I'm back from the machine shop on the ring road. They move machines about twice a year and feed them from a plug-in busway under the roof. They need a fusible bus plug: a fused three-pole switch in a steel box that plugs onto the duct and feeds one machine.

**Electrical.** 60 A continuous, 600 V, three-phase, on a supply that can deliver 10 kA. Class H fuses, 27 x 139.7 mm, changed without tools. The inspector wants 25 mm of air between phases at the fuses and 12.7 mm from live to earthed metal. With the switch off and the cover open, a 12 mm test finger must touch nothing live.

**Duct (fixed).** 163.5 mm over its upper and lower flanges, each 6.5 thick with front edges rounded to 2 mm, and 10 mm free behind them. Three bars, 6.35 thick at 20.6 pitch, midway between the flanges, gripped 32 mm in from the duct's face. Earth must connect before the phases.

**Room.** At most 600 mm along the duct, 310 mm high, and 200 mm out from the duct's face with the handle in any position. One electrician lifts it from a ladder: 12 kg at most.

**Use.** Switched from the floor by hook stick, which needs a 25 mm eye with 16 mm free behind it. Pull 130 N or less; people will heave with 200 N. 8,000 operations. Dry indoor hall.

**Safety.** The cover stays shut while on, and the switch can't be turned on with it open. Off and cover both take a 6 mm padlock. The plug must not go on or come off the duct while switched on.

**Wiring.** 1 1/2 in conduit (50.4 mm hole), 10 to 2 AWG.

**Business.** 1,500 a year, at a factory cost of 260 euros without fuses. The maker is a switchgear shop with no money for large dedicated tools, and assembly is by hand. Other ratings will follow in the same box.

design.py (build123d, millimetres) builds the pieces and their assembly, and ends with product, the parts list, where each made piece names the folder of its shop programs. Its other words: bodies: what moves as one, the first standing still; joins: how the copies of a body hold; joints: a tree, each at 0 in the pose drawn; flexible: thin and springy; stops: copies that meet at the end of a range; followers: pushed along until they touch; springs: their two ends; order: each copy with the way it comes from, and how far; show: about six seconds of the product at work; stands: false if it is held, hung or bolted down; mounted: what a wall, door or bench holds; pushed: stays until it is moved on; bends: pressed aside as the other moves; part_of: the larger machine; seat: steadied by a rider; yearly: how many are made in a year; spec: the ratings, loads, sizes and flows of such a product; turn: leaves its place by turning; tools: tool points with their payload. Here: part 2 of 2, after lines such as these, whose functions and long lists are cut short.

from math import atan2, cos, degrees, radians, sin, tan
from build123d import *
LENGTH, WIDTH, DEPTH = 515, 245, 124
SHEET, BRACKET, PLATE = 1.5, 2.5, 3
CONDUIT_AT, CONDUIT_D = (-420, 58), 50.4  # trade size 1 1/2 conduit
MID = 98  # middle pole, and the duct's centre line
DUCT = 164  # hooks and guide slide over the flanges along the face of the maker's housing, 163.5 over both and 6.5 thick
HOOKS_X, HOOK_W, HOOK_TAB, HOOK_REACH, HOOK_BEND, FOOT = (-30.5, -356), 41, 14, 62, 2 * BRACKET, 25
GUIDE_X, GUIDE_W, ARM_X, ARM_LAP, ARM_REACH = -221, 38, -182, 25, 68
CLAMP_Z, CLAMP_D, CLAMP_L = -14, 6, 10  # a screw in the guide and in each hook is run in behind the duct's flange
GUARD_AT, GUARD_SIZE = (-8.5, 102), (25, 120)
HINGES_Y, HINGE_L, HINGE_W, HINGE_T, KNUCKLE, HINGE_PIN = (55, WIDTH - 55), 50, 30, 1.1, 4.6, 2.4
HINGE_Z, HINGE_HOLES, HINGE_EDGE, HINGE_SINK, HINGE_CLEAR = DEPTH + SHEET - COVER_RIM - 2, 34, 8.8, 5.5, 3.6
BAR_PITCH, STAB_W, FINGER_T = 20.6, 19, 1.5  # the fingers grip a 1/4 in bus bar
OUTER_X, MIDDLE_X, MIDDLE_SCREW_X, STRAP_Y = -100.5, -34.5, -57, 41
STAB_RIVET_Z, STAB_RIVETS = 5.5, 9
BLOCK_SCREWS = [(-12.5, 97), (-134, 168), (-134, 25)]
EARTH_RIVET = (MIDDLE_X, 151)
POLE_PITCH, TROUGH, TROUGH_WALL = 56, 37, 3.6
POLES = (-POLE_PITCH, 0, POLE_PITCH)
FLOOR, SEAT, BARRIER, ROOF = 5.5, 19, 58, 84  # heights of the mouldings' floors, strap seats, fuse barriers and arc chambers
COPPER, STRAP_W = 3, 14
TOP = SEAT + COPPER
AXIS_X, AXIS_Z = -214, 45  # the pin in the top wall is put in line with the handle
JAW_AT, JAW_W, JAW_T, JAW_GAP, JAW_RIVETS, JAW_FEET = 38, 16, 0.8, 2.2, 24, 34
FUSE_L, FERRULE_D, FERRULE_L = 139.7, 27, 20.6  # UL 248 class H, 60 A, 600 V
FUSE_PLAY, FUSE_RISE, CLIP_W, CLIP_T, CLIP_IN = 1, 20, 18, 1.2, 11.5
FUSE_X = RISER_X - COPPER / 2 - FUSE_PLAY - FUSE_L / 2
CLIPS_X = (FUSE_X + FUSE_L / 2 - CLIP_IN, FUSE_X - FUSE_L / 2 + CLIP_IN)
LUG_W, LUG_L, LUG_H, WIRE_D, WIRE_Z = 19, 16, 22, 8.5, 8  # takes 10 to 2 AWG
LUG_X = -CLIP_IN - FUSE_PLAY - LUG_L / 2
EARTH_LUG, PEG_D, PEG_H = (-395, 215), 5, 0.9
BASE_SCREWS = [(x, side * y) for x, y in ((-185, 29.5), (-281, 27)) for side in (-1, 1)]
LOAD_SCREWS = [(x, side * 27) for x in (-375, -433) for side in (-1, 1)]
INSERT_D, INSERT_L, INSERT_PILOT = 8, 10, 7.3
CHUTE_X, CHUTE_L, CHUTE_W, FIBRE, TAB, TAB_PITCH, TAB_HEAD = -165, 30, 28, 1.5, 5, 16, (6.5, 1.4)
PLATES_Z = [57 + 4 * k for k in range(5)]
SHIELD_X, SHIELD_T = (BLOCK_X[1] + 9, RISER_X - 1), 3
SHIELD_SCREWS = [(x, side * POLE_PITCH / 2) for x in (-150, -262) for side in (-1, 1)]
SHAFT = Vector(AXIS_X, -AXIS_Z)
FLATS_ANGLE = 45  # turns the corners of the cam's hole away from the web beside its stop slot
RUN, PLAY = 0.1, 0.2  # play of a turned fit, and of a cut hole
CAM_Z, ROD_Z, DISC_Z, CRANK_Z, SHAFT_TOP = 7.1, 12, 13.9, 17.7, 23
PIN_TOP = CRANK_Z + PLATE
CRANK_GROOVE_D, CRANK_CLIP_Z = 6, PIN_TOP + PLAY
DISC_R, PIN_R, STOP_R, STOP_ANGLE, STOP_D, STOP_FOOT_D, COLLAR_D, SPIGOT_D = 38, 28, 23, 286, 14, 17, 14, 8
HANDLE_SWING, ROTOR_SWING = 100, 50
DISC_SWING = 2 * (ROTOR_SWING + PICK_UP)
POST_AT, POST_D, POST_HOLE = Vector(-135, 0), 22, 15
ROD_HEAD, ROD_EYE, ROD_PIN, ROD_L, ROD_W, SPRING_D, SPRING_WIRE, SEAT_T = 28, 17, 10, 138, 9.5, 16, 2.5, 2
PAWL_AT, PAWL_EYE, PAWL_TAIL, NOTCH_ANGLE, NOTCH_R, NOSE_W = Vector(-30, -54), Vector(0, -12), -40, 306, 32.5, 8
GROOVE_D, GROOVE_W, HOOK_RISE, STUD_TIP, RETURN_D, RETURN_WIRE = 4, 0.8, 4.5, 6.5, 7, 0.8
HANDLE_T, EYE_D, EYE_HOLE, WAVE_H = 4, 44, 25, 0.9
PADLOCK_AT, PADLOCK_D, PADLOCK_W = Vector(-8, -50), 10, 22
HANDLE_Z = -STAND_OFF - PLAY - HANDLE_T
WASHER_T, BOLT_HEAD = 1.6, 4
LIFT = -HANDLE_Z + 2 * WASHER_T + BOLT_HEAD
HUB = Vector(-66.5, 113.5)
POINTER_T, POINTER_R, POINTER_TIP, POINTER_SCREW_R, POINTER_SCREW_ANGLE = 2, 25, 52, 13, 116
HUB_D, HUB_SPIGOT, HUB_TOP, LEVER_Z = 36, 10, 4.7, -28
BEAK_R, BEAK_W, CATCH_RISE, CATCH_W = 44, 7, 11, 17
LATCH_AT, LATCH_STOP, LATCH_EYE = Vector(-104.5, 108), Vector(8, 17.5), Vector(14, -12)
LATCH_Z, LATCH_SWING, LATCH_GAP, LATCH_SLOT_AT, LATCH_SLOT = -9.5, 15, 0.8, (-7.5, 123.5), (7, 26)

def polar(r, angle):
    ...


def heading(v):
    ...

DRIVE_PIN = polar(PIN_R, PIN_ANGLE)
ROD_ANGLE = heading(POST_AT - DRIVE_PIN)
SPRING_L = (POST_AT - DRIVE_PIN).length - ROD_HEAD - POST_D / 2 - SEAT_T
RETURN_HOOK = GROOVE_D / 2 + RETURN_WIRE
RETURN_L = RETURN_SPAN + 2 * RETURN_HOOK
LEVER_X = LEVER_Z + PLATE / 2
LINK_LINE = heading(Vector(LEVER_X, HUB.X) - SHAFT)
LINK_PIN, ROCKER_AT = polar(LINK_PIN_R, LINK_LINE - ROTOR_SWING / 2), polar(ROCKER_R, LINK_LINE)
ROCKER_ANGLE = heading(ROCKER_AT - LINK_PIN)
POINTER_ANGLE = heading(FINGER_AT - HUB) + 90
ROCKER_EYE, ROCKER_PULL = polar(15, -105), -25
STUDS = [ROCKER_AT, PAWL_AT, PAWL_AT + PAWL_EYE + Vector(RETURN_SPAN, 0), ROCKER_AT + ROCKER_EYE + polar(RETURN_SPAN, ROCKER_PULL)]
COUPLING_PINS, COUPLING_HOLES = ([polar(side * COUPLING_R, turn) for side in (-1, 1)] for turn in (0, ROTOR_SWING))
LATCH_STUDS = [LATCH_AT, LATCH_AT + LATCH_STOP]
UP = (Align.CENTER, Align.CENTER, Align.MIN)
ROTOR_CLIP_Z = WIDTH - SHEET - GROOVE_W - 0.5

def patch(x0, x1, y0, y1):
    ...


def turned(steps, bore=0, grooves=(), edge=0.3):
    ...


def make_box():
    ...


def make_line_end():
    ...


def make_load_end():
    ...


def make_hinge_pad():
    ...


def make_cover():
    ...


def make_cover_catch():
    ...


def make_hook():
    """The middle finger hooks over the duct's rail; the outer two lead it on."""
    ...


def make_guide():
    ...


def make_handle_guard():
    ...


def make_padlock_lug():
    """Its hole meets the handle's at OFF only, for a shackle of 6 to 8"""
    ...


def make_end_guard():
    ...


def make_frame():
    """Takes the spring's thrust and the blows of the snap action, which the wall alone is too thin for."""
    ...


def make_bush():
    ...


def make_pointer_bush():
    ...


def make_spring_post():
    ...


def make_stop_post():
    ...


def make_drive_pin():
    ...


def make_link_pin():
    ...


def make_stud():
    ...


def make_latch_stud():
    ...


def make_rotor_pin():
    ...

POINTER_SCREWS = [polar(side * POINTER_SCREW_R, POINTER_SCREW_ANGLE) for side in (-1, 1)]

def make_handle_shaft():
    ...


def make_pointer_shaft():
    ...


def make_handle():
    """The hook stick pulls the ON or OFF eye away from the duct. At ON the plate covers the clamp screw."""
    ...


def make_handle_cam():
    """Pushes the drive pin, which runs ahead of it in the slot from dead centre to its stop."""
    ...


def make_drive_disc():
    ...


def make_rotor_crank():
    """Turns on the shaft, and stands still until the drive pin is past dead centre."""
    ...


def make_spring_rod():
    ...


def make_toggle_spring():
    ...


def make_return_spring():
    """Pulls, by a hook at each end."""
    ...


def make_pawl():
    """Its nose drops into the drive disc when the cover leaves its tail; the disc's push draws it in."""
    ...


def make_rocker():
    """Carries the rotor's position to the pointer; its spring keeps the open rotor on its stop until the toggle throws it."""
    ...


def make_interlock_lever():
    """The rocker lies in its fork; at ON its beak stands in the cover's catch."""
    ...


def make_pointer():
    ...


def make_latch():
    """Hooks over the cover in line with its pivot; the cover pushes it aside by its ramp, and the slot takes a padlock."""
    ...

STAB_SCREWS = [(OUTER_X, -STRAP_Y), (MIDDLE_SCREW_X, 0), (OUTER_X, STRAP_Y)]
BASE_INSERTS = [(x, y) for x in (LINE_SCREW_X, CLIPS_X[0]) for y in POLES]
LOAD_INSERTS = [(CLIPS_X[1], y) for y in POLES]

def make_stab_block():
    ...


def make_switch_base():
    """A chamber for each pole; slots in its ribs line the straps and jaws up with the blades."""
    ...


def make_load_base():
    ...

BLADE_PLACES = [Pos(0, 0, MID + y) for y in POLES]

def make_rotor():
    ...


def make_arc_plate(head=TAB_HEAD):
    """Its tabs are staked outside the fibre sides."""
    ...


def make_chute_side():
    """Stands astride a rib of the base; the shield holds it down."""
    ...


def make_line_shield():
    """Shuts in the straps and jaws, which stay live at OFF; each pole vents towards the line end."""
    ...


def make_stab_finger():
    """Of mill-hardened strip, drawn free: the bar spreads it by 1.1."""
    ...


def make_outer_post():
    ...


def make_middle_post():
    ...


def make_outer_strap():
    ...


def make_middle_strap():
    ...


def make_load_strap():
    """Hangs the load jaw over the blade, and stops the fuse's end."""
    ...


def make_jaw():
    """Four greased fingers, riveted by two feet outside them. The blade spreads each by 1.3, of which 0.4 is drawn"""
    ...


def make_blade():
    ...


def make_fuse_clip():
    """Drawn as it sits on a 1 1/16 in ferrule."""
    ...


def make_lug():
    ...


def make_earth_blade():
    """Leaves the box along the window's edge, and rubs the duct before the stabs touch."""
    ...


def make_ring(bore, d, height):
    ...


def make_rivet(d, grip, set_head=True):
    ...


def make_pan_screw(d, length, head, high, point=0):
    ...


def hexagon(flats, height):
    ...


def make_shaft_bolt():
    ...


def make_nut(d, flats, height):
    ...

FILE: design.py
def make_hinge_screw():
    head = (HINGE_SINK - 3) / 2
    with BuildPart() as screw:
        add(turned([-10, (3, 0)], edge=0))
        with Locations((0, 0, -head)):
            Cone(3 / 2, HINGE_SINK / 2, head, align=UP)
        for turn in (0, 90):
            Box(2.6, 0.6, 2 * head, rotation=(0, 0, turn), mode=Mode.SUBTRACT)
    return screw.part


def make_wire_screw():
    with BuildPart() as screw:
        add(turned([-16, (8, 0)]))
        add(hexagon(4, -4), mode=Mode.SUBTRACT)
    return screw.part


def make_wave_washer():
    t = 0.25
    wave = (WAVE_H - t) / 2
    rims = [Edge.make_spline([polar(d / 2, a) + (0, 0, wave + wave * cos(radians(3 * a))) for a in range(0, 360, 10)], periodic=True) for d in (17.2, 24)]
    with BuildPart() as washer:
        extrude(Face.make_surface_from_curves(*rims), amount=t, dir=(0, 0, 1))
    return washer.part


def make_e_clip(groove, d):
    with BuildPart() as clip:
        add(make_ring(groove, d, 0.7))
        with Locations((d / 2, 0)):
            Box(d, groove - 0.7, 2, mode=Mode.SUBTRACT)
    return clip.part


def make_fuse():
    end, neck = FUSE_L / 2, FUSE_L / 2 - FERRULE_L
    return turned([-end, (FERRULE_D, -neck), (FERRULE_D - 1.5, neck), (FERRULE_D, end)], edge=0)


def make_hinge_leaf(fixed):
    side, pitch = -1 if fixed else 1, HINGE_L / 5
    with BuildPart() as leaf:
        knuckles = [k * pitch for k in ((-2, 0, 2) if fixed else (-1, 1))]
        with BuildSketch():
            add(patch(side * (KNUCKLE / 2 + PLAY), side * HINGE_W / 2, -HINGE_L / 2, HINGE_L / 2))
            add([patch(0, side * KNUCKLE, y - (pitch - PLAY) / 2, y + (pitch - PLAY) / 2) for y in knuckles])
        extrude(amount=HINGE_T)
        with Locations(*[(0, y, KNUCKLE / 2) for y in knuckles]):
            Cylinder(KNUCKLE / 2, pitch - PLAY, rotation=(90, 0, 0))
        with Locations(Location((0, 0, KNUCKLE / 2), (90, 0, 0))):
            if fixed:
                Cylinder(HINGE_PIN / 2, HINGE_L)
            else:
                Hole((HINGE_PIN + RUN) / 2)
        with Locations(*[(side * HINGE_EDGE, end * HINGE_HOLES / 2, HINGE_T) for end in (-1, 1)]):
            CounterSinkHole(3.3 / 2, HINGE_SINK / 2, counter_sink_angle=90)
    return leaf.part



CORNER = Pos(0, 0, LIFT) * Rot(0, 0, -90)


def on_back(x=0, y=0, z=0):
    return CORNER * Rot(90, 0, 0) * Pos(x, y, z)


def on_pole(x=0, y=0, z=0):
    return on_back(x, MID + y, z)


def on_wall(at=(0, 0), z=0, turn=0):
    return CORNER * Pos(SHAFT + Vector(at)) * Pos(0, 0, z) * Rot(0, 0, turn)


def on_end(at, z=0, turn=0):
    return CORNER * Plane.YZ.location * Pos(Vector(at)) * Pos(0, 0, z) * Rot(0, 0, turn)


FLIP, ALONG, LOCK_T = Rot(180, 0, 0), Rot(0, 90, 0), 1.2
ROD = on_wall(DRIVE_PIN, ROD_Z, ROD_ANGLE)
TOGGLE = ROD * Pos(ROD_HEAD, 0) * ALONG
PAWL_SPRING = on_wall(STUDS[2], DISC_Z + PLATE + HOOK_RISE, 180) * Pos(-RETURN_HOOK, 0) * ALONG
ROCKER_SPRING = on_wall(STUDS[3], DISC_Z + PLATE + HOOK_RISE, 180 + ROCKER_PULL) * Pos(-RETURN_HOOK, 0) * ALONG
LATCH_SPRING = on_end(LATCH_STUDS[1], LATCH_Z - HOOK_RISE, heading(LATCH_EYE - LATCH_STOP)) * Pos(-RETURN_HOOK, 0) * ALONG
POINTER = on_end(HUB, turn=POINTER_ANGLE)
HINGES = [on_back(-LENGTH - BRACKET, y, HINGE_Z) * Rot(0, -90, 0) for y in HINGES_Y]
HINGE_BOLTS = [place * Pos(-HINGE_EDGE, end * HINGE_HOLES / 2) for place in HINGES for end in (-1, 1)]
STABS = [on_pole(OUTER_X, -BAR_PITCH) * Rot(0, 0, 180), on_pole(MIDDLE_X), on_pole(OUTER_X, BAR_PITCH)]
JAWS = [on_pole(AXIS_X, y, AXIS_Z) * Rot(0, turn, 0) * Pos(JAW_AT, 0, TOP - AXIS_Z) for turn in (0, 180) for y in POLES]
CLIPS = [on_pole(x, y, TOP) for x in CLIPS_X for y in POLES]
LUGS = [on_pole(x, y, SEAT) for x, y in LOAD_INSERTS] + [on_back(*EARTH_LUG, SHEET)]
FIXINGS = [*[on_pole(x, y, FLOOR) for x, y in BASE_SCREWS + LOAD_SCREWS], *[on_back(x, y, FLOOR) for x, y in BLOCK_SCREWS], LUGS[3] * Pos(0, 0, COPPER)]
CLAMPS = {name: on_pole(x, side * (DUCT / 2 + CLAMP_L), CLAMP_Z) * Rot(-side * 90, 0, 0)
          for name, x, side in (("clamp", GUIDE_X, -1), ("line clamp", HOOKS_X[0], 1), ("load clamp", HOOKS_X[1], 1))}
INSERTS = [on_pole(x, y, TOP) * FLIP for x, y in STAB_SCREWS] + [on_pole(x, y, SEAT) for x, y in BASE_INSERTS + LOAD_INSERTS]
TERMINALS = [place * Pos(0, 0, grip) for place, grip in zip(INSERTS, [2 * COPPER] * 3 + [COPPER] * 3 + [COPPER + CLIP_T] * 6)]
SHAFT_ENDS = [on_wall(z=HANDLE_Z) * FLIP, POINTER * Pos(0, 0, LEVER_Z) * FLIP]

if __name__ == "__main__":
    hook, stud, latch_stud, return_spring = make_hook(), make_stud(), make_latch_stud(), make_return_spring()
    finger, outer_post, outer_strap, load_strap = make_stab_finger(), make_outer_post(), make_outer_strap(), make_load_strap()
    jaw, blade, clip, lug, fuse = make_jaw(), make_blade(), make_fuse_clip(), make_lug(), make_fuse()
    arc_plate, chute_side, e_clip, link_pin = make_arc_plate(), make_chute_side(), make_e_clip(GROOVE_D, 9), make_link_pin()
    stab_rivet, jaw_rivet, anchor_pin = make_rivet(3, COPPER + 2 * FINGER_T), make_rivet(3, COPPER + JAW_T), make_rivet(4, 8, False)
    base_screw, shield_screw = make_pan_screw(5, 10, 9.5, 3.7), make_pan_screw(4.8, 16, 9.1, 4, 3.8)
    terminal_screw, pointer_screw = make_pan_screw(5, 14, 9.5, 3.7), make_pan_screw(4, 6, 8, 3.1)
    clamp_screw = make_pan_screw(CLAMP_D, CLAMP_L, 12, 4.6)
    hinge_screw, hinge_nut, shaft_lock = make_hinge_screw(), make_nut(3, 5.5, 4), make_ring(6.1, 11.8, WASHER_T)
    insert, lock_washer, washer = turned([-INSERT_L, (INSERT_D, 0)], 5), make_ring(5.3, 11, LOCK_T), make_ring(6.4, 18, WASHER_T)
    bolt, wire_screw, fixed_leaf, moving_leaf = make_shaft_bolt(), make_wire_screw(), make_hinge_leaf(True), make_hinge_leaf(False)
    assembly = Compound(children=[
        on_back() * make_box(),  # Box-1
        on_back() * make_line_end(),  # Line end-1
        on_back(-LENGTH) * make_load_end(),  # Load end-1
        on_back(-LENGTH, WIDTH / 2, HINGE_Z - HINGE_EDGE) * Rot(0, -90, 90) * make_hinge_pad(),  # Hinge pad-1
        *[on_pole(x, DUCT / 2) * hook for x in HOOKS_X],  # Hook
        on_pole(GUIDE_X, -DUCT / 2) * make_guide(),  # Guide-1
        CORNER * Pos(ARM_X, (ARM_REACH - ARM_LAP) / 2, -BRACKET) * make_handle_guard(),  # Handle guard-1
        on_end(GUARD_AT) * make_end_guard(),  # End guard-1
        on_wall(PADLOCK_AT) * make_padlock_lug(),  # Padlock lug-1
        *[place * clamp_screw for place in CLAMPS.values()],  # Clamp screw
        on_back(-LENGTH / 2, WIDTH / 2, DEPTH) * make_cover(),  # Cover-1
        on_back(LEVER_X, HUB.Y + CATCH_RISE, DEPTH) * make_cover_catch(),  # Cover catch-1
        *[place * fixed_leaf for place in HINGES],  # Hinge fixed leaf
        *[place * moving_leaf for place in HINGES],  # Hinge moving leaf
        *[place * Pos(0, 0, HINGE_T) * hinge_screw for place in HINGE_BOLTS],  # Hinge screw
        *[place * Pos(0, 0, -BRACKET - SHEET) * FLIP * hinge_nut for place in HINGE_BOLTS],  # Hinge nut
        on_wall(z=SHEET) * make_frame(),  # Frame-1
        on_wall() * make_bush(),  # Bush-1
        on_wall(POST_AT) * make_spring_post(),  # Spring post-1
        on_wall(polar(STOP_R, STOP_ANGLE)) * make_stop_post(),  # Stop post-1
        *[on_wall(at) * stud for at in STUDS],  # Stud
        on_wall(turn=FLATS_ANGLE) * make_handle_shaft(),  # Handle shaft-1
        on_wall(z=HANDLE_Z) * make_handle(),  # Handle-1
        on_wall(z=HANDLE_Z + HANDLE_T) * make_wave_washer(),  # Wave washer-1
        on_wall(z=CAM_Z) * make_handle_cam(),  # Handle cam-1
        on_wall(z=DISC_Z) * make_drive_disc(),  # Drive disc-1
        on_wall(DRIVE_PIN) * make_drive_pin(),  # Drive pin-1
        ROD * make_spring_rod(),  # Spring rod-1
        TOGGLE * make_toggle_spring(),  # Toggle spring-1
        TOGGLE * Pos(0, 0, SPRING_L) * make_ring(10.5, 20, SEAT_T),  # Seat washer-1
        on_wall(z=CRANK_Z) * make_rotor_crank(),  # Rotor crank-1
        on_wall(LINK_PIN) * link_pin,  # Link pin-1
        *[on_wall(at, CRANK_Z + PIN_TOP) * FLIP * link_pin for at in COUPLING_PINS],  # Link pin
        on_wall(turn=-ROTOR_SWING) * make_rotor(),  # Rotor-1
        *[on_wall(turn=-ROTOR_SWING) * place * blade for place in BLADE_PLACES],  # Blade
        on_wall() * make_rotor_pin(),  # Rotor pin-1
        on_wall(ROCKER_AT, DISC_Z, ROCKER_ANGLE) * make_rocker(),  # Rocker-1
        on_wall(PAWL_AT, DISC_Z) * make_pawl(),  # Pawl-1
        on_end(HUB) * FLIP * make_pointer_bush(),  # Pointer bush-1
        POINTER * make_pointer_shaft(),  # Pointer shaft-1
        POINTER * Pos(0, 0, HUB_TOP) * make_pointer(),  # Pointer-1
        *[POINTER * Pos(at.X, at.Y, HUB_TOP + POINTER_T) * pointer_screw for at in POINTER_SCREWS],  # Pointer screw
        POINTER * Pos(0, 0, LEVER_Z) * make_interlock_lever(),  # Interlock lever-1
        *[place * washer for place in SHAFT_ENDS],  # Shaft washer
        *[place * Pos(0, 0, WASHER_T) * shaft_lock for place in SHAFT_ENDS],  # Shaft lock washer
        *[place * Pos(0, 0, 2 * WASHER_T) * bolt for place in SHAFT_ENDS],  # Shaft bolt
        *[on_end(at) * FLIP * latch_stud for at in LATCH_STUDS],  # Latch stud
        on_end(LATCH_AT, LATCH_Z) * make_latch(),  # Latch-1
        on_wall(PAWL_AT + PAWL_EYE, DISC_Z + 8) * anchor_pin,  # Anchor pin-1
        on_end(LATCH_AT + LATCH_EYE, LATCH_Z + PLATE - 8) * FLIP * anchor_pin,  # Anchor pin-2
        on_wall(ROCKER_AT + ROCKER_EYE, DISC_Z + 8) * anchor_pin,  # Anchor pin-3
        PAWL_SPRING * Rot(0, 0, 90) * return_spring,  # Return spring-1
        LATCH_SPRING * Rot(0, 0, -90) * return_spring,  # Return spring-2
        ROCKER_SPRING * Rot(0, 0, 90) * return_spring,  # Return spring-3
        *[on_wall(at, DISC_Z + PLATE + PLAY) * e_clip for at in STUDS[:2]],  # E-clip
        on_end(LATCH_AT, LATCH_Z - PLAY) * FLIP * e_clip,  # E-clip-3
        on_wall(z=ROTOR_CLIP_Z) * e_clip,  # E-clip-4
        on_wall(z=CRANK_CLIP_Z, turn=90) * make_e_clip(CRANK_GROOVE_D, 12),  # Crank clip-1
        on_pole() * make_stab_block(),  # Stab block-1
        on_pole() * make_switch_base(),  # Switch base-1
        on_pole() * make_load_base(),  # Load base-1
        *[place * Pos(0, 0, LOCK_T) * base_screw for place in FIXINGS],  # Base screw
        *[place * insert for place in INSERTS],  # Insert
        *[place * outer_post for place in STABS[::2]],  # Outer post
        STABS[1] * make_middle_post(),  # Middle post-1
        *[place * Rot(0, 0, turn) * finger for place in STABS for turn in (0, 180)],  # Stab finger
        *[place * Pos(side * STAB_RIVETS / 2, -COPPER / 2 - FINGER_T, STAB_RIVET_Z) * Rot(90, 0, 0) * stab_rivet for place in STABS for side in (-1, 1)],  # Stab rivet
        on_pole(0, -POLE_PITCH, SEAT + COPPER / 2) * FLIP * outer_strap,  # Outer strap-1
        on_pole(0, POLE_PITCH, SEAT + COPPER / 2) * outer_strap,  # Outer strap-2
        on_pole(0, 0, SEAT + COPPER / 2) * make_middle_strap(),  # Middle strap-1
        *[on_pole(0, y) * load_strap for y in POLES],  # Load strap
        *[place * jaw for place in JAWS],  # Jaw
        *[place * Pos(side * JAW_RIVETS / 2, 0, JAW_T) * jaw_rivet for place in JAWS for side in (-1, 1)],  # Jaw rivet
        *[on_pole(CHUTE_X, y, z) * arc_plate for y in POLES for z in PLATES_Z],  # Arc plate
        *[on_pole(CHUTE_X, y + side * (CHUTE_W + FIBRE) / 2) * Rot(90, 0, 0) * chute_side for y in POLES for side in (-1, 1)],  # Chute side
        on_pole() * make_line_shield(),  # Line shield-1
        *[on_pole(x, y, ROOF + SHIELD_T) * shield_screw for x, y in SHIELD_SCREWS],  # Shield screw
        *[place * clip for place in CLIPS],  # Fuse clip
        *[on_pole(FUSE_X, y, TOP + FUSE_RISE) * ALONG * fuse for y in POLES],  # Fuse
        *[place * lug for place in LUGS],  # Lug
        *[place * Pos(LUG_X, 0, LUG_H + 4) * wire_screw for place in LUGS],  # Wire screw
        *[place * lock_washer for place in TERMINALS + FIXINGS],  # Lock washer
        *[place * Pos(0, 0, LOCK_T) * terminal_screw for place in TERMINALS],  # Terminal screw
        on_back(*EARTH_RIVET) * make_earth_blade(),  # Earth blade-1
        on_back(*EARTH_RIVET, SHEET + FINGER_T) * make_rivet(4, SHEET + FINGER_T),  # Earth rivet-1
    ])


def copies(name, first, last):
    return [f"{name}-{k}" for k in range(first, last + 1)]


def made(material, finish, *names, **more):
    return {name: {"folder": name.lower().replace(" ", "_"), "material": material, "finish": finish, **more} for name in names}


def put(names, way=None, travel=150):
    step = {"put": [names] if isinstance(names, str) else names}
    return {**step, "from": way, "travel": travel} if way else step


def lead(name, *moves):
    """Goes in from the open front, and then by these moves, which are listed from its place outward."""
    return {"put": [name], "path": [*moves, 200 * FRONT]}


def group(name, *steps):
    return {"group": name, "steps": steps}


def hinge(name, place, axis, swing, on="box", **more):
    return {"name": name, "type": "hinge", "on": on, "moves": name, "at": place.position, "axis": axis, "range": swing, **more}


def spring(copy, place, length, first, second):
    return {"copy": copy, "from": [first, place.position], "to": [second, (place * Pos(0, 0, length)).position]}


BACK, LOAD, ABOVE = Vector(1, 0, 0), Vector(0, 1, 0), Vector(0, 0, 1)
FRONT, LINE, BELOW = -BACK, -LOAD, -ABOVE
GREY, YELLOW_ZINC = "#c4c6bf paint", "#8f8560 zinc steel"
POSTS = ["Outer post-1", "Middle post-1", "Outer post-2"]
STRAPS = ["Outer strap-1", "Middle strap-1", "Outer strap-2", *copies("Load strap", 1, 3)]
ROD_WAY = LINE.rotate(Axis.Z, ROD_ANGLE)
ROD_TILT = {"at": (TOGGLE * Pos(-10, 0, SPRING_L + SEAT_T)).position, "axis": ABOVE.cross(ROD_WAY), "angle": 5}
CLAMP_TURN = 360 * (CLAMP_L - BRACKET)
BUTT_HINGE = {"bought": "butt hinge 50 x 30 x 1.1, steel, 2 screws a leaf, 6 kg a pair", "material": "zinc steel", "finish": GREY}

product = {
    "name": "Fusible busway plug, 60 A, 600 V",
    "yearly": 1500,
    "stands": False,
    "part_of": "plug-in busway",
    "mounted": ["Hook-1", "Hook-2", "Guide-1"],
    "pieces": {
        **made("steel DC01", GREY, "Box", "Line end", "Load end", "Hinge pad", "End guard", "Padlock lug", "Cover", "Cover catch"),
        **made("structural steel S355", GREY, "Hook", "Guide", "Handle guard", "Frame", "Stop post"),
        **made("mild steel S235", GREY, "Bush", "Pointer bush", "Spring post", "Stud"),
        **made("structural steel S355", "#35302c paint", "Handle"),
        **made("structural steel S355", YELLOW_ZINC, "Handle cam", "Drive disc", "Drive pin", "Rotor crank", "Link pin", "Spring rod", "Rocker", "Pawl", "Interlock lever"),
        **made("steel DC01", YELLOW_ZINC, "Pointer", "Latch"),
        **made("free-cutting steel 11SMnPb30", YELLOW_ZINC, "Handle shaft", "Pointer shaft"),
        **made("free-cutting steel 11SMnPb30", "blackened steel", "Rotor pin"),
        **made("cold-heading steel C10C", YELLOW_ZINC, "Latch stud", set=True),
        **made("spring steel", "blackened steel", "Toggle spring", "Return spring"),
        **made("BMC", "black plastic", "Stab block", "Switch base", "Load base", "Line shield"),
        **made("SMC", "black plastic", "Rotor"),
        **made("vulcanised fibre", "#7a3b2e plastic", "Chute side"),
        **made("steel DC01", "zinc steel", "Arc plate", set=True),
        **made("copper ETP", "silver", "Outer post", "Middle post", "Outer strap", "Middle strap", "Load strap", "Blade"),
        **made("beryllium copper", "silver", "Stab finger"),
        **made("phosphor bronze", "silver", "Jaw", flexible=True),
        **made("phosphor bronze", "tin", "Fuse clip"),
        **made("phosphor bronze", "bronze", "Earth blade"),
        **made("aluminium 6061-T6", "tin", "Lug"),
        "Fuse": {"bought": "cartridge fuse 60 A 600 V, class H, 27 x 139.7", "material": "brass", "finish": "brass", "grams": 130},  # a fibre tube with brass ferrules
        "Hinge fixed leaf": BUTT_HINGE,
        "Hinge moving leaf": BUTT_HINGE,
        "Insert": {"bought": "self-tapping insert for thermosets, M5 inside, 8 x 1 outside, 10 long", "material": "brass", "finish": "brass",
                   "threads": [{"male": male, "d": d, "pitch": pitch, "from": [0, 0, 0], "to": [0, 0, -INSERT_L]} for male, d, pitch in ((False, 5, 0.8), (True, INSERT_D, -1))]},
        "Lock washer": {"bought": "conical spring washer M5, DIN 6796, 5.3 x 11 x 1.2", "material": "zinc steel", "finish": "zinc steel"},  # drawn pressed flat
        "Wave washer": {"bought": "wave spring washer 17 x 24 x 0.25, for 17 mm shaft, 30 N", "material": "spring steel", "finish": "bright steel", "flexible": True},
        "Shaft lock washer": {"bought": "spring lock washer M6, DIN 127 B, 6.1 x 11.8 x 1.6", "material": "zinc steel", "finish": "zinc steel"},
        "Hinge screw": {"bought": "countersunk screw M3 x 10, cross recess, DIN 965", "material": "zinc steel", "finish": "zinc steel",
                        "threads": [{"male": True, "d": 3, "pitch": 0.5, "from": [0, 0, -1.5], "to": [0, 0, -10]}]},
        "Shaft washer": {"bought": "large or penny washer ISO7093 M6, 18 x 1.6, zinc steel", "material": "mild steel", "finish": "zinc steel"},
        "Anchor pin": {"bought": "grooved pin 4 x 8, round head, steel, ISO 8746", "material": "mild steel", "finish": "zinc steel"},
        "Stab rivet": {"bought": "RIVET 3x6", "material": "copper", "finish": "copper"},
        "Jaw rivet": {"bought": "RIVET 3x3.8", "material": "copper", "finish": "copper"},
        "Earth rivet": {"bought": "RIVET 4x3", "material": "brass", "finish": "brass"},
        **{name: {"bought": size} for name, size in {
            "Hinge nut": "ISO10511 M3", "Pointer screw": "ISO7045 M4x6", "Terminal screw": "ISO7045 M5x14",
            "Base screw": "ISO7045 M5x10", "Shield screw": "TAPPING 4.8x16", "Wire screw": "ISO4026 M8x16",
            "Shaft bolt": "ISO4017 M6x12", "E-clip": "DIN6799 4", "Crank clip": "DIN6799 6",
            "Seat washer": "ISO7089 M10", "Clamp screw": "ISO7045 M6x10"}.items()},
    },
    "bodies": {
        "box": ["Box-1"],
        **{name: [f"Clamp screw-{k}"] for k, name in enumerate(CLAMPS, 1)},
        "handle": ["Handle-1", "Handle shaft-1", "Handle cam-1", "Shaft washer-1", "Shaft lock washer-1", "Shaft bolt-1", "Crank clip-1"],
        "disc": ["Drive disc-1", "Drive pin-1"],
        "rod": ["Spring rod-1"],
        "seat": ["Seat washer-1"],
        "rotor": ["Rotor-1", "Rotor crank-1", *copies("Link pin", 1, 3), "Rotor pin-1", "E-clip-4", *copies("Blade", 1, 3)],  # the rotor pin is also free to turn in the rotor
        "rocker": ["Rocker-1", "Anchor pin-3"],
        "pointer": ["Pointer-1", "Pointer shaft-1", "Interlock lever-1", "Shaft washer-2", "Shaft lock washer-2", "Shaft bolt-2", *copies("Pointer screw", 1, 2)],
        "pawl": ["Pawl-1", "Anchor pin-1"],
        "latch": ["Latch-1", "Anchor pin-2"],
        "cover": ["Cover-1", "Cover catch-1", *copies("Hinge moving leaf", 1, 2)],
    },
    "joins": [
        # Laps are spot welded; bushes, posts, pins and studs are projection welded; the frame is stitch welded.
        *[[name, "Box-1", "weld"] for name in ("Line end-1", "Load end-1", "Hook-1", "Hook-2", "Guide-1", "Handle guard-1", "Padlock lug-1", "Frame-1", "Spring post-1")],
        *[[name, "Frame-1", "weld"] for name in ("Bush-1", "Stop post-1", "Spring post-1", *copies("Stud", 1, 4))],
        ["Drive pin-1", "Drive disc-1", "weld"], *[[name, "Rotor crank-1", "weld"] for name in copies("Link pin", 1, 3)],
        ["End guard-1", "Line end-1", "weld"], ["Pointer bush-1", "Line end-1", "weld"], ["Hinge pad-1", "Load end-1", "weld"],
        # The cover carries nothing electric, and is earthed through its hinges, which are bolted to bare steel.
        *[[name, "Cover-1", "weld"] for name in ("Cover catch-1", *copies("Hinge moving leaf", 1, 2))],
        *[[name, "Line end-1", "stake"] for name in copies("Latch stud", 1, 2)],
        ["Anchor pin-1", "Pawl-1", "press"], ["Anchor pin-2", "Latch-1", "press"], ["Anchor pin-3", "Rocker-1", "press"],
        *[[name, "Pointer shaft-1", "glue"] for name in copies("Pointer screw", 1, 2)],  # thread-locking compound
        *[["Rotor-1", name, "overmould"] for name in copies("Blade", 1, 3)],
        *[[f"Arc plate-{k + 1}", f"Chute side-{k // 5 * 2 + side}", "stake"] for k in range(15) for side in (1, 2)],
        *[[f"Fuse-{k % 3 + 1}", f"Fuse clip-{k + 1}", "snap"] for k in range(6)],
    ],
    "joints": [
        *[{"name": name, "type": "screw", "on": "box", "moves": name, "at": place.position, "axis": -place.z_axis.direction, "pitch": 1, "range": [0, CLAMP_TURN]}
          for name, place in CLAMPS.items()],
        # The toggle spring holds disc and rotor; the wave washer holds the handle within its lost motion.
        hinge("handle", on_wall(), ABOVE, [0, HANDLE_SWING], holds_by=["Wave washer-1", "Handle-1"]),
        hinge("disc", on_wall(z=DISC_Z), ABOVE, [0, DISC_SWING]),
        # Rod, seat, rocker, pointer and pawl are driven; their ranges are their travel and a little over
        hinge("rod", ROD, ABOVE, [-DISC_SWING - 25, 1], on="disc"),
        {"name": "seat", "type": "slide", "on": "rod", "moves": "seat", "at": (TOGGLE * Pos(0, 0, SPRING_L)).position, "axis": ROD_WAY, "range": [-19, 0]},
        hinge("rotor", on_wall(z=CRANK_Z), ABOVE, [0, ROTOR_SWING]),
        hinge("rocker", on_wall(ROCKER_AT, DISC_Z), BELOW, [-1, 2 * (ROCKER_ANGLE - LINK_LINE) + 1]),
        hinge("pointer", POINTER, LOAD, [-1, 31]),
        hinge("pawl", on_wall(PAWL_AT, DISC_Z), ABOVE, [0, 10]),
        hinge("latch", on_end(LATCH_AT, LATCH_Z), LOAD, [0, LATCH_SWING]),
        hinge("cover", HINGES[0] * Pos(0, 0, KNUCKLE / 2), BELOW, [0, 180], after={"latch": LATCH_SWING}, holds_by=["Latch-1", "Cover-1"]),
    ],
    "stops": [
        *[{"joint": "handle", "at": at, "between": ["Handle cam-1", "Stop post-1"]} for at in (0, HANDLE_SWING)],
        *[{"joint": "disc", "at": at, "between": ["Drive disc-1", "Stop post-1"]} for at in (0, DISC_SWING)],
        *[{"joint": "rotor", "at": at, "between": ["Rotor crank-1", "Stop post-1"]} for at in (0, ROTOR_SWING)],
        *[{"joint": name, "at": CLAMP_TURN, "between": [f"Clamp screw-{k}", leg]} for k, (name, leg) in enumerate(zip(CLAMPS, ("Guide-1", "Hook-1", "Hook-2")), 1)],
        *[{"joint": "latch", "at": at, "between": ["Latch-1", "Latch stud-2"]} for at in (0, LATCH_SWING)],
        {"joint": "cover", "at": 0, "between": ["Cover-1", "Box-1"]},
    ],
    "followers": [
        {"joint": "disc", "between": ["Drive pin-1", "Handle cam-1"], "pushed": True},  # past dead centre the spring throws it ahead of the cam
        {"joint": "rotor", "between": ["Rotor crank-1", "Drive pin-1"], "pushed": True},
        {"joint": "rod", "between": ["Spring rod-1", "Spring post-1"], "pushed": True},
        {"joint": "rocker", "between": ["Rocker-1", "Link pin-1"], "pushed": True},
        {"joint": "pointer", "between": ["Interlock lever-1", "Rocker-1"], "pushed": True},
        {"joint": "seat", "between": ["Seat washer-1", "Spring post-1"], "toward": 1},
        {"joint": "pawl", "between": ["Pawl-1", "Cover-1", "Drive disc-1"], "toward": 1},  # it locks the disc; the cover only lifts it
    ],
    "bends": [[f"Jaw-{k + 1}", f"Blade-{k % 3 + 1}"] for k in range(6)],
    "springs": [
        spring("Toggle spring-1", TOGGLE, SPRING_L, "rod", "seat"),
        spring("Return spring-1", PAWL_SPRING, RETURN_L, "box", "pawl"),
        spring("Return spring-2", LATCH_SPRING, RETURN_L, "box", "latch"),
        spring("Return spring-3", ROCKER_SPRING, RETURN_L, "box", "rocker"),
    ],
    "order": [
        # The weldment, which is then painted
        put("Box-1"), put(["Hook-1", "Hook-2", "Guide-1"], BACK), put(["Handle guard-1", "Padlock lug-1"], BELOW, 12),
        group("frame", put("Frame-1"), put("Bush-1", BELOW, 12), put(["Stop post-1", *copies("Stud", 1, 4)], ABOVE, 30)),
        put("@frame", ABOVE, 30), put("Spring post-1", ABOVE, 30),
        group("line end", put("Line end-1"), put("Pointer bush-1", LOAD), put("End guard-1", LINE)), put("@line end", LINE),
        group("load end", put("Load end-1"), put("Hinge pad-1", LOAD)), put("@load end", LOAD),
        # After painting
        put(copies("Latch stud", 1, 2), LOAD, 30), put("Clamp screw-1", BELOW, 12), put(copies("Clamp screw", 2, 3), ABOVE, 12),
        lead("Earth blade-1", 5 * FRONT, 2 * BELOW), put("Earth rivet-1", BACK),
        # Mechanism, greased; its pins are welded before plating, and the spring stays caged on its rod until the crank is clipped on
        group("shaft", put("Handle shaft-1"), put("Handle cam-1", BELOW)), lead("@shaft", 48 * ABOVE),
        group("toggle", put("Spring rod-1"), put("Toggle spring-1", ROD_WAY), put("Seat washer-1", ROD_WAY)),
        {**lead("@toggle", 2.5 * ABOVE - 27 * ROD_WAY, 40 * ABOVE), "turn": ROD_TILT},
        group("disc", put("Drive disc-1"), put("Drive pin-1", BELOW)), put("@disc", ABOVE, 40),
        group("pawl", put("Pawl-1"), put("Anchor pin-1", ABOVE)), put("@pawl", ABOVE, 40),
        group("rocker", put("Rocker-1"), put("Anchor pin-3", ABOVE)), put("@rocker", ABOVE, 40),
        put(copies("E-clip", 1, 2), LOAD, 10), put(["Return spring-1", "Return spring-3"], ABOVE, 40),
        group("crank", put("Rotor crank-1"), put("Link pin-1", BELOW), put(copies("Link pin", 2, 3), ABOVE)),
        put("@crank", ABOVE, 40), put("Crank clip-1", FRONT, 12),
        # Poles
        *[group(f"jaw {k}", put(name), put(f"Jaw-{k}", FRONT if k < 4 else BACK), put(copies("Jaw rivet", 2 * k - 1, 2 * k), BACK if k < 4 else FRONT))
          for k, name in enumerate(STRAPS, 1)],
        *[group(f"stab {k}", put(name), put(copies("Stab finger", 2 * k - 1, 2 * k), BACK), put(copies("Stab rivet", 2 * k - 1, 2 * k), ABOVE))
          for k, name in enumerate(POSTS, 1)],
        group("stab block", put("Stab block-1"), put(copies("Insert", 1, 3), BACK), *[put(f"@jaw {k}", LOAD) for k in (1, 2, 3)],
              *[put(f"@stab {k}", BACK) for k in (1, 2, 3)], put(copies("Lock washer", 1, 3), BACK), put(copies("Terminal screw", 1, 3), BACK)),
        group("switch", put("Switch base-1"), put(copies("Insert", 4, 9), FRONT), put("@stab block", FRONT),
              put(copies("Lock washer", 4, 6), FRONT), put(copies("Terminal screw", 4, 6), FRONT)),
        lead("@switch", 11.8 * FRONT, 8.5 * ABOVE + FRONT, 34 * FRONT + 8 * LOAD, 13 * LOAD),
        group("load base", put("Load base-1"), put(copies("Insert", 10, 12), FRONT)), put("@load base", FRONT),
        put("Lug-4", FRONT), put(copies("Lock washer", 13, 24), FRONT), put(copies("Base screw", 1, 12), FRONT),
        group("rotor", put(copies("Blade", 1, 3)), put("Rotor-1", ABOVE)),  # moulded over the blades
        lead("@rotor", 6 * ABOVE),
        put("Rotor pin-1", ABOVE), put("E-clip-4", LOAD, 10),
        *[put(f"@jaw {k}", FRONT) for k in (4, 5, 6)],
        put(copies("Lug", 1, 3), FRONT), put(copies("Wire screw", 1, 4), FRONT), put(copies("Fuse clip", 1, 6), FRONT),
        put(copies("Lock washer", 7, 12), FRONT), put(copies("Terminal screw", 7, 12), FRONT),
        *[group(f"chute {k}", put(f"Chute side-{2 * k - 1}"), put(copies("Arc plate", 5 * k - 4, 5 * k), ABOVE), put(f"Chute side-{2 * k}", ABOVE))
          for k in (1, 2, 3)],
        *[put(f"@chute {k}", FRONT) for k in (1, 2, 3)],
        lead("Line shield-1", 8 * FRONT, 3.5 * ABOVE), put(copies("Shield screw", 1, 4), FRONT),
        # Latch, pointer, handle and cover
        group("latch", put("Latch-1"), put("Anchor pin-2", LOAD)), lead("@latch", 10 * LOAD),
        put("E-clip-3", FRONT), put("Return spring-2", LOAD, 6),
        put("Pointer shaft-1", LINE), put("Pointer-1", LINE), put(copies("Pointer screw", 1, 2), LINE),
        lead("Interlock lever-1", PLATE * LOAD, 4 * FRONT + 15 * ABOVE),
        put("Shaft washer-2", LOAD, 20), put("Shaft lock washer-2", LOAD, 20), put("Shaft bolt-2", LOAD, 20),
        put("Wave washer-1", BELOW, 10), put("Handle-1", BELOW, 12),
        put("Shaft washer-1", BELOW, 12), put("Shaft lock washer-1", BELOW, 12), put("Shaft bolt-1", BELOW, 15),
        put(copies("Fuse", 1, 3), FRONT),
        # The cover is welded and painted at the same time as the box
        group("cover", put("Cover-1"), put("Cover catch-1", BACK), *[put([f"Hinge fixed leaf-{k}", f"Hinge moving leaf-{k}"], LOAD) for k in (1, 2)]),
        put("@cover", FRONT), put(copies("Hinge screw", 1, 4), LOAD),
        put(copies("Hinge nut", 1, 4), LINE, 15),  # the cover stands open for these
    ],
    "show": [
        {"move": dict.fromkeys(CLAMPS, CLAMP_TURN), "seconds": 0.6},
        {"move": {"handle": HANDLE_SWING}, "seconds": 1},
        {"move": {"disc": DISC_SWING}, "seconds": 0.8},
        {"move": {"handle": 0}, "seconds": 1},
        {"move": {"disc": 0}, "seconds": 0.8},
        {"move": {"latch": LATCH_SWING}, "seconds": 0.5},
        {"move": {"cover": 110}, "seconds": 1.4},
        {"move": {"cover": 0}, "seconds": 1.2},
        {"move": {"latch": 0}, "seconds": 0.4},
    ],
    "spec": {
        "volts": 600, "amps": 60, "hz": 60, "ka": 10, "watts_lost": 30,
        "work": [{"drive": "handle", "by": "arm", "out": "rotor", "travel": ROTOR_SWING}],
        "loads": [{"joint": "handle", "newtons": 200}],
        "mates": [
            ["Box-1", "gland hole M50", on_back(CONDUIT_AT[0], WIDTH, CONDUIT_AT[1]).position, ABOVE],
            ["Fuse clip-1", "class H clips 60 A 600 V"], ["Stab finger-1", "busway bar 1/4 in"], ["Hook-1", "busway housing"],
        ],
        "swap": {"pull": FRONT, "grip": "Fuse-1", "release": "cover", "live": False, "tools": False},
    },
}
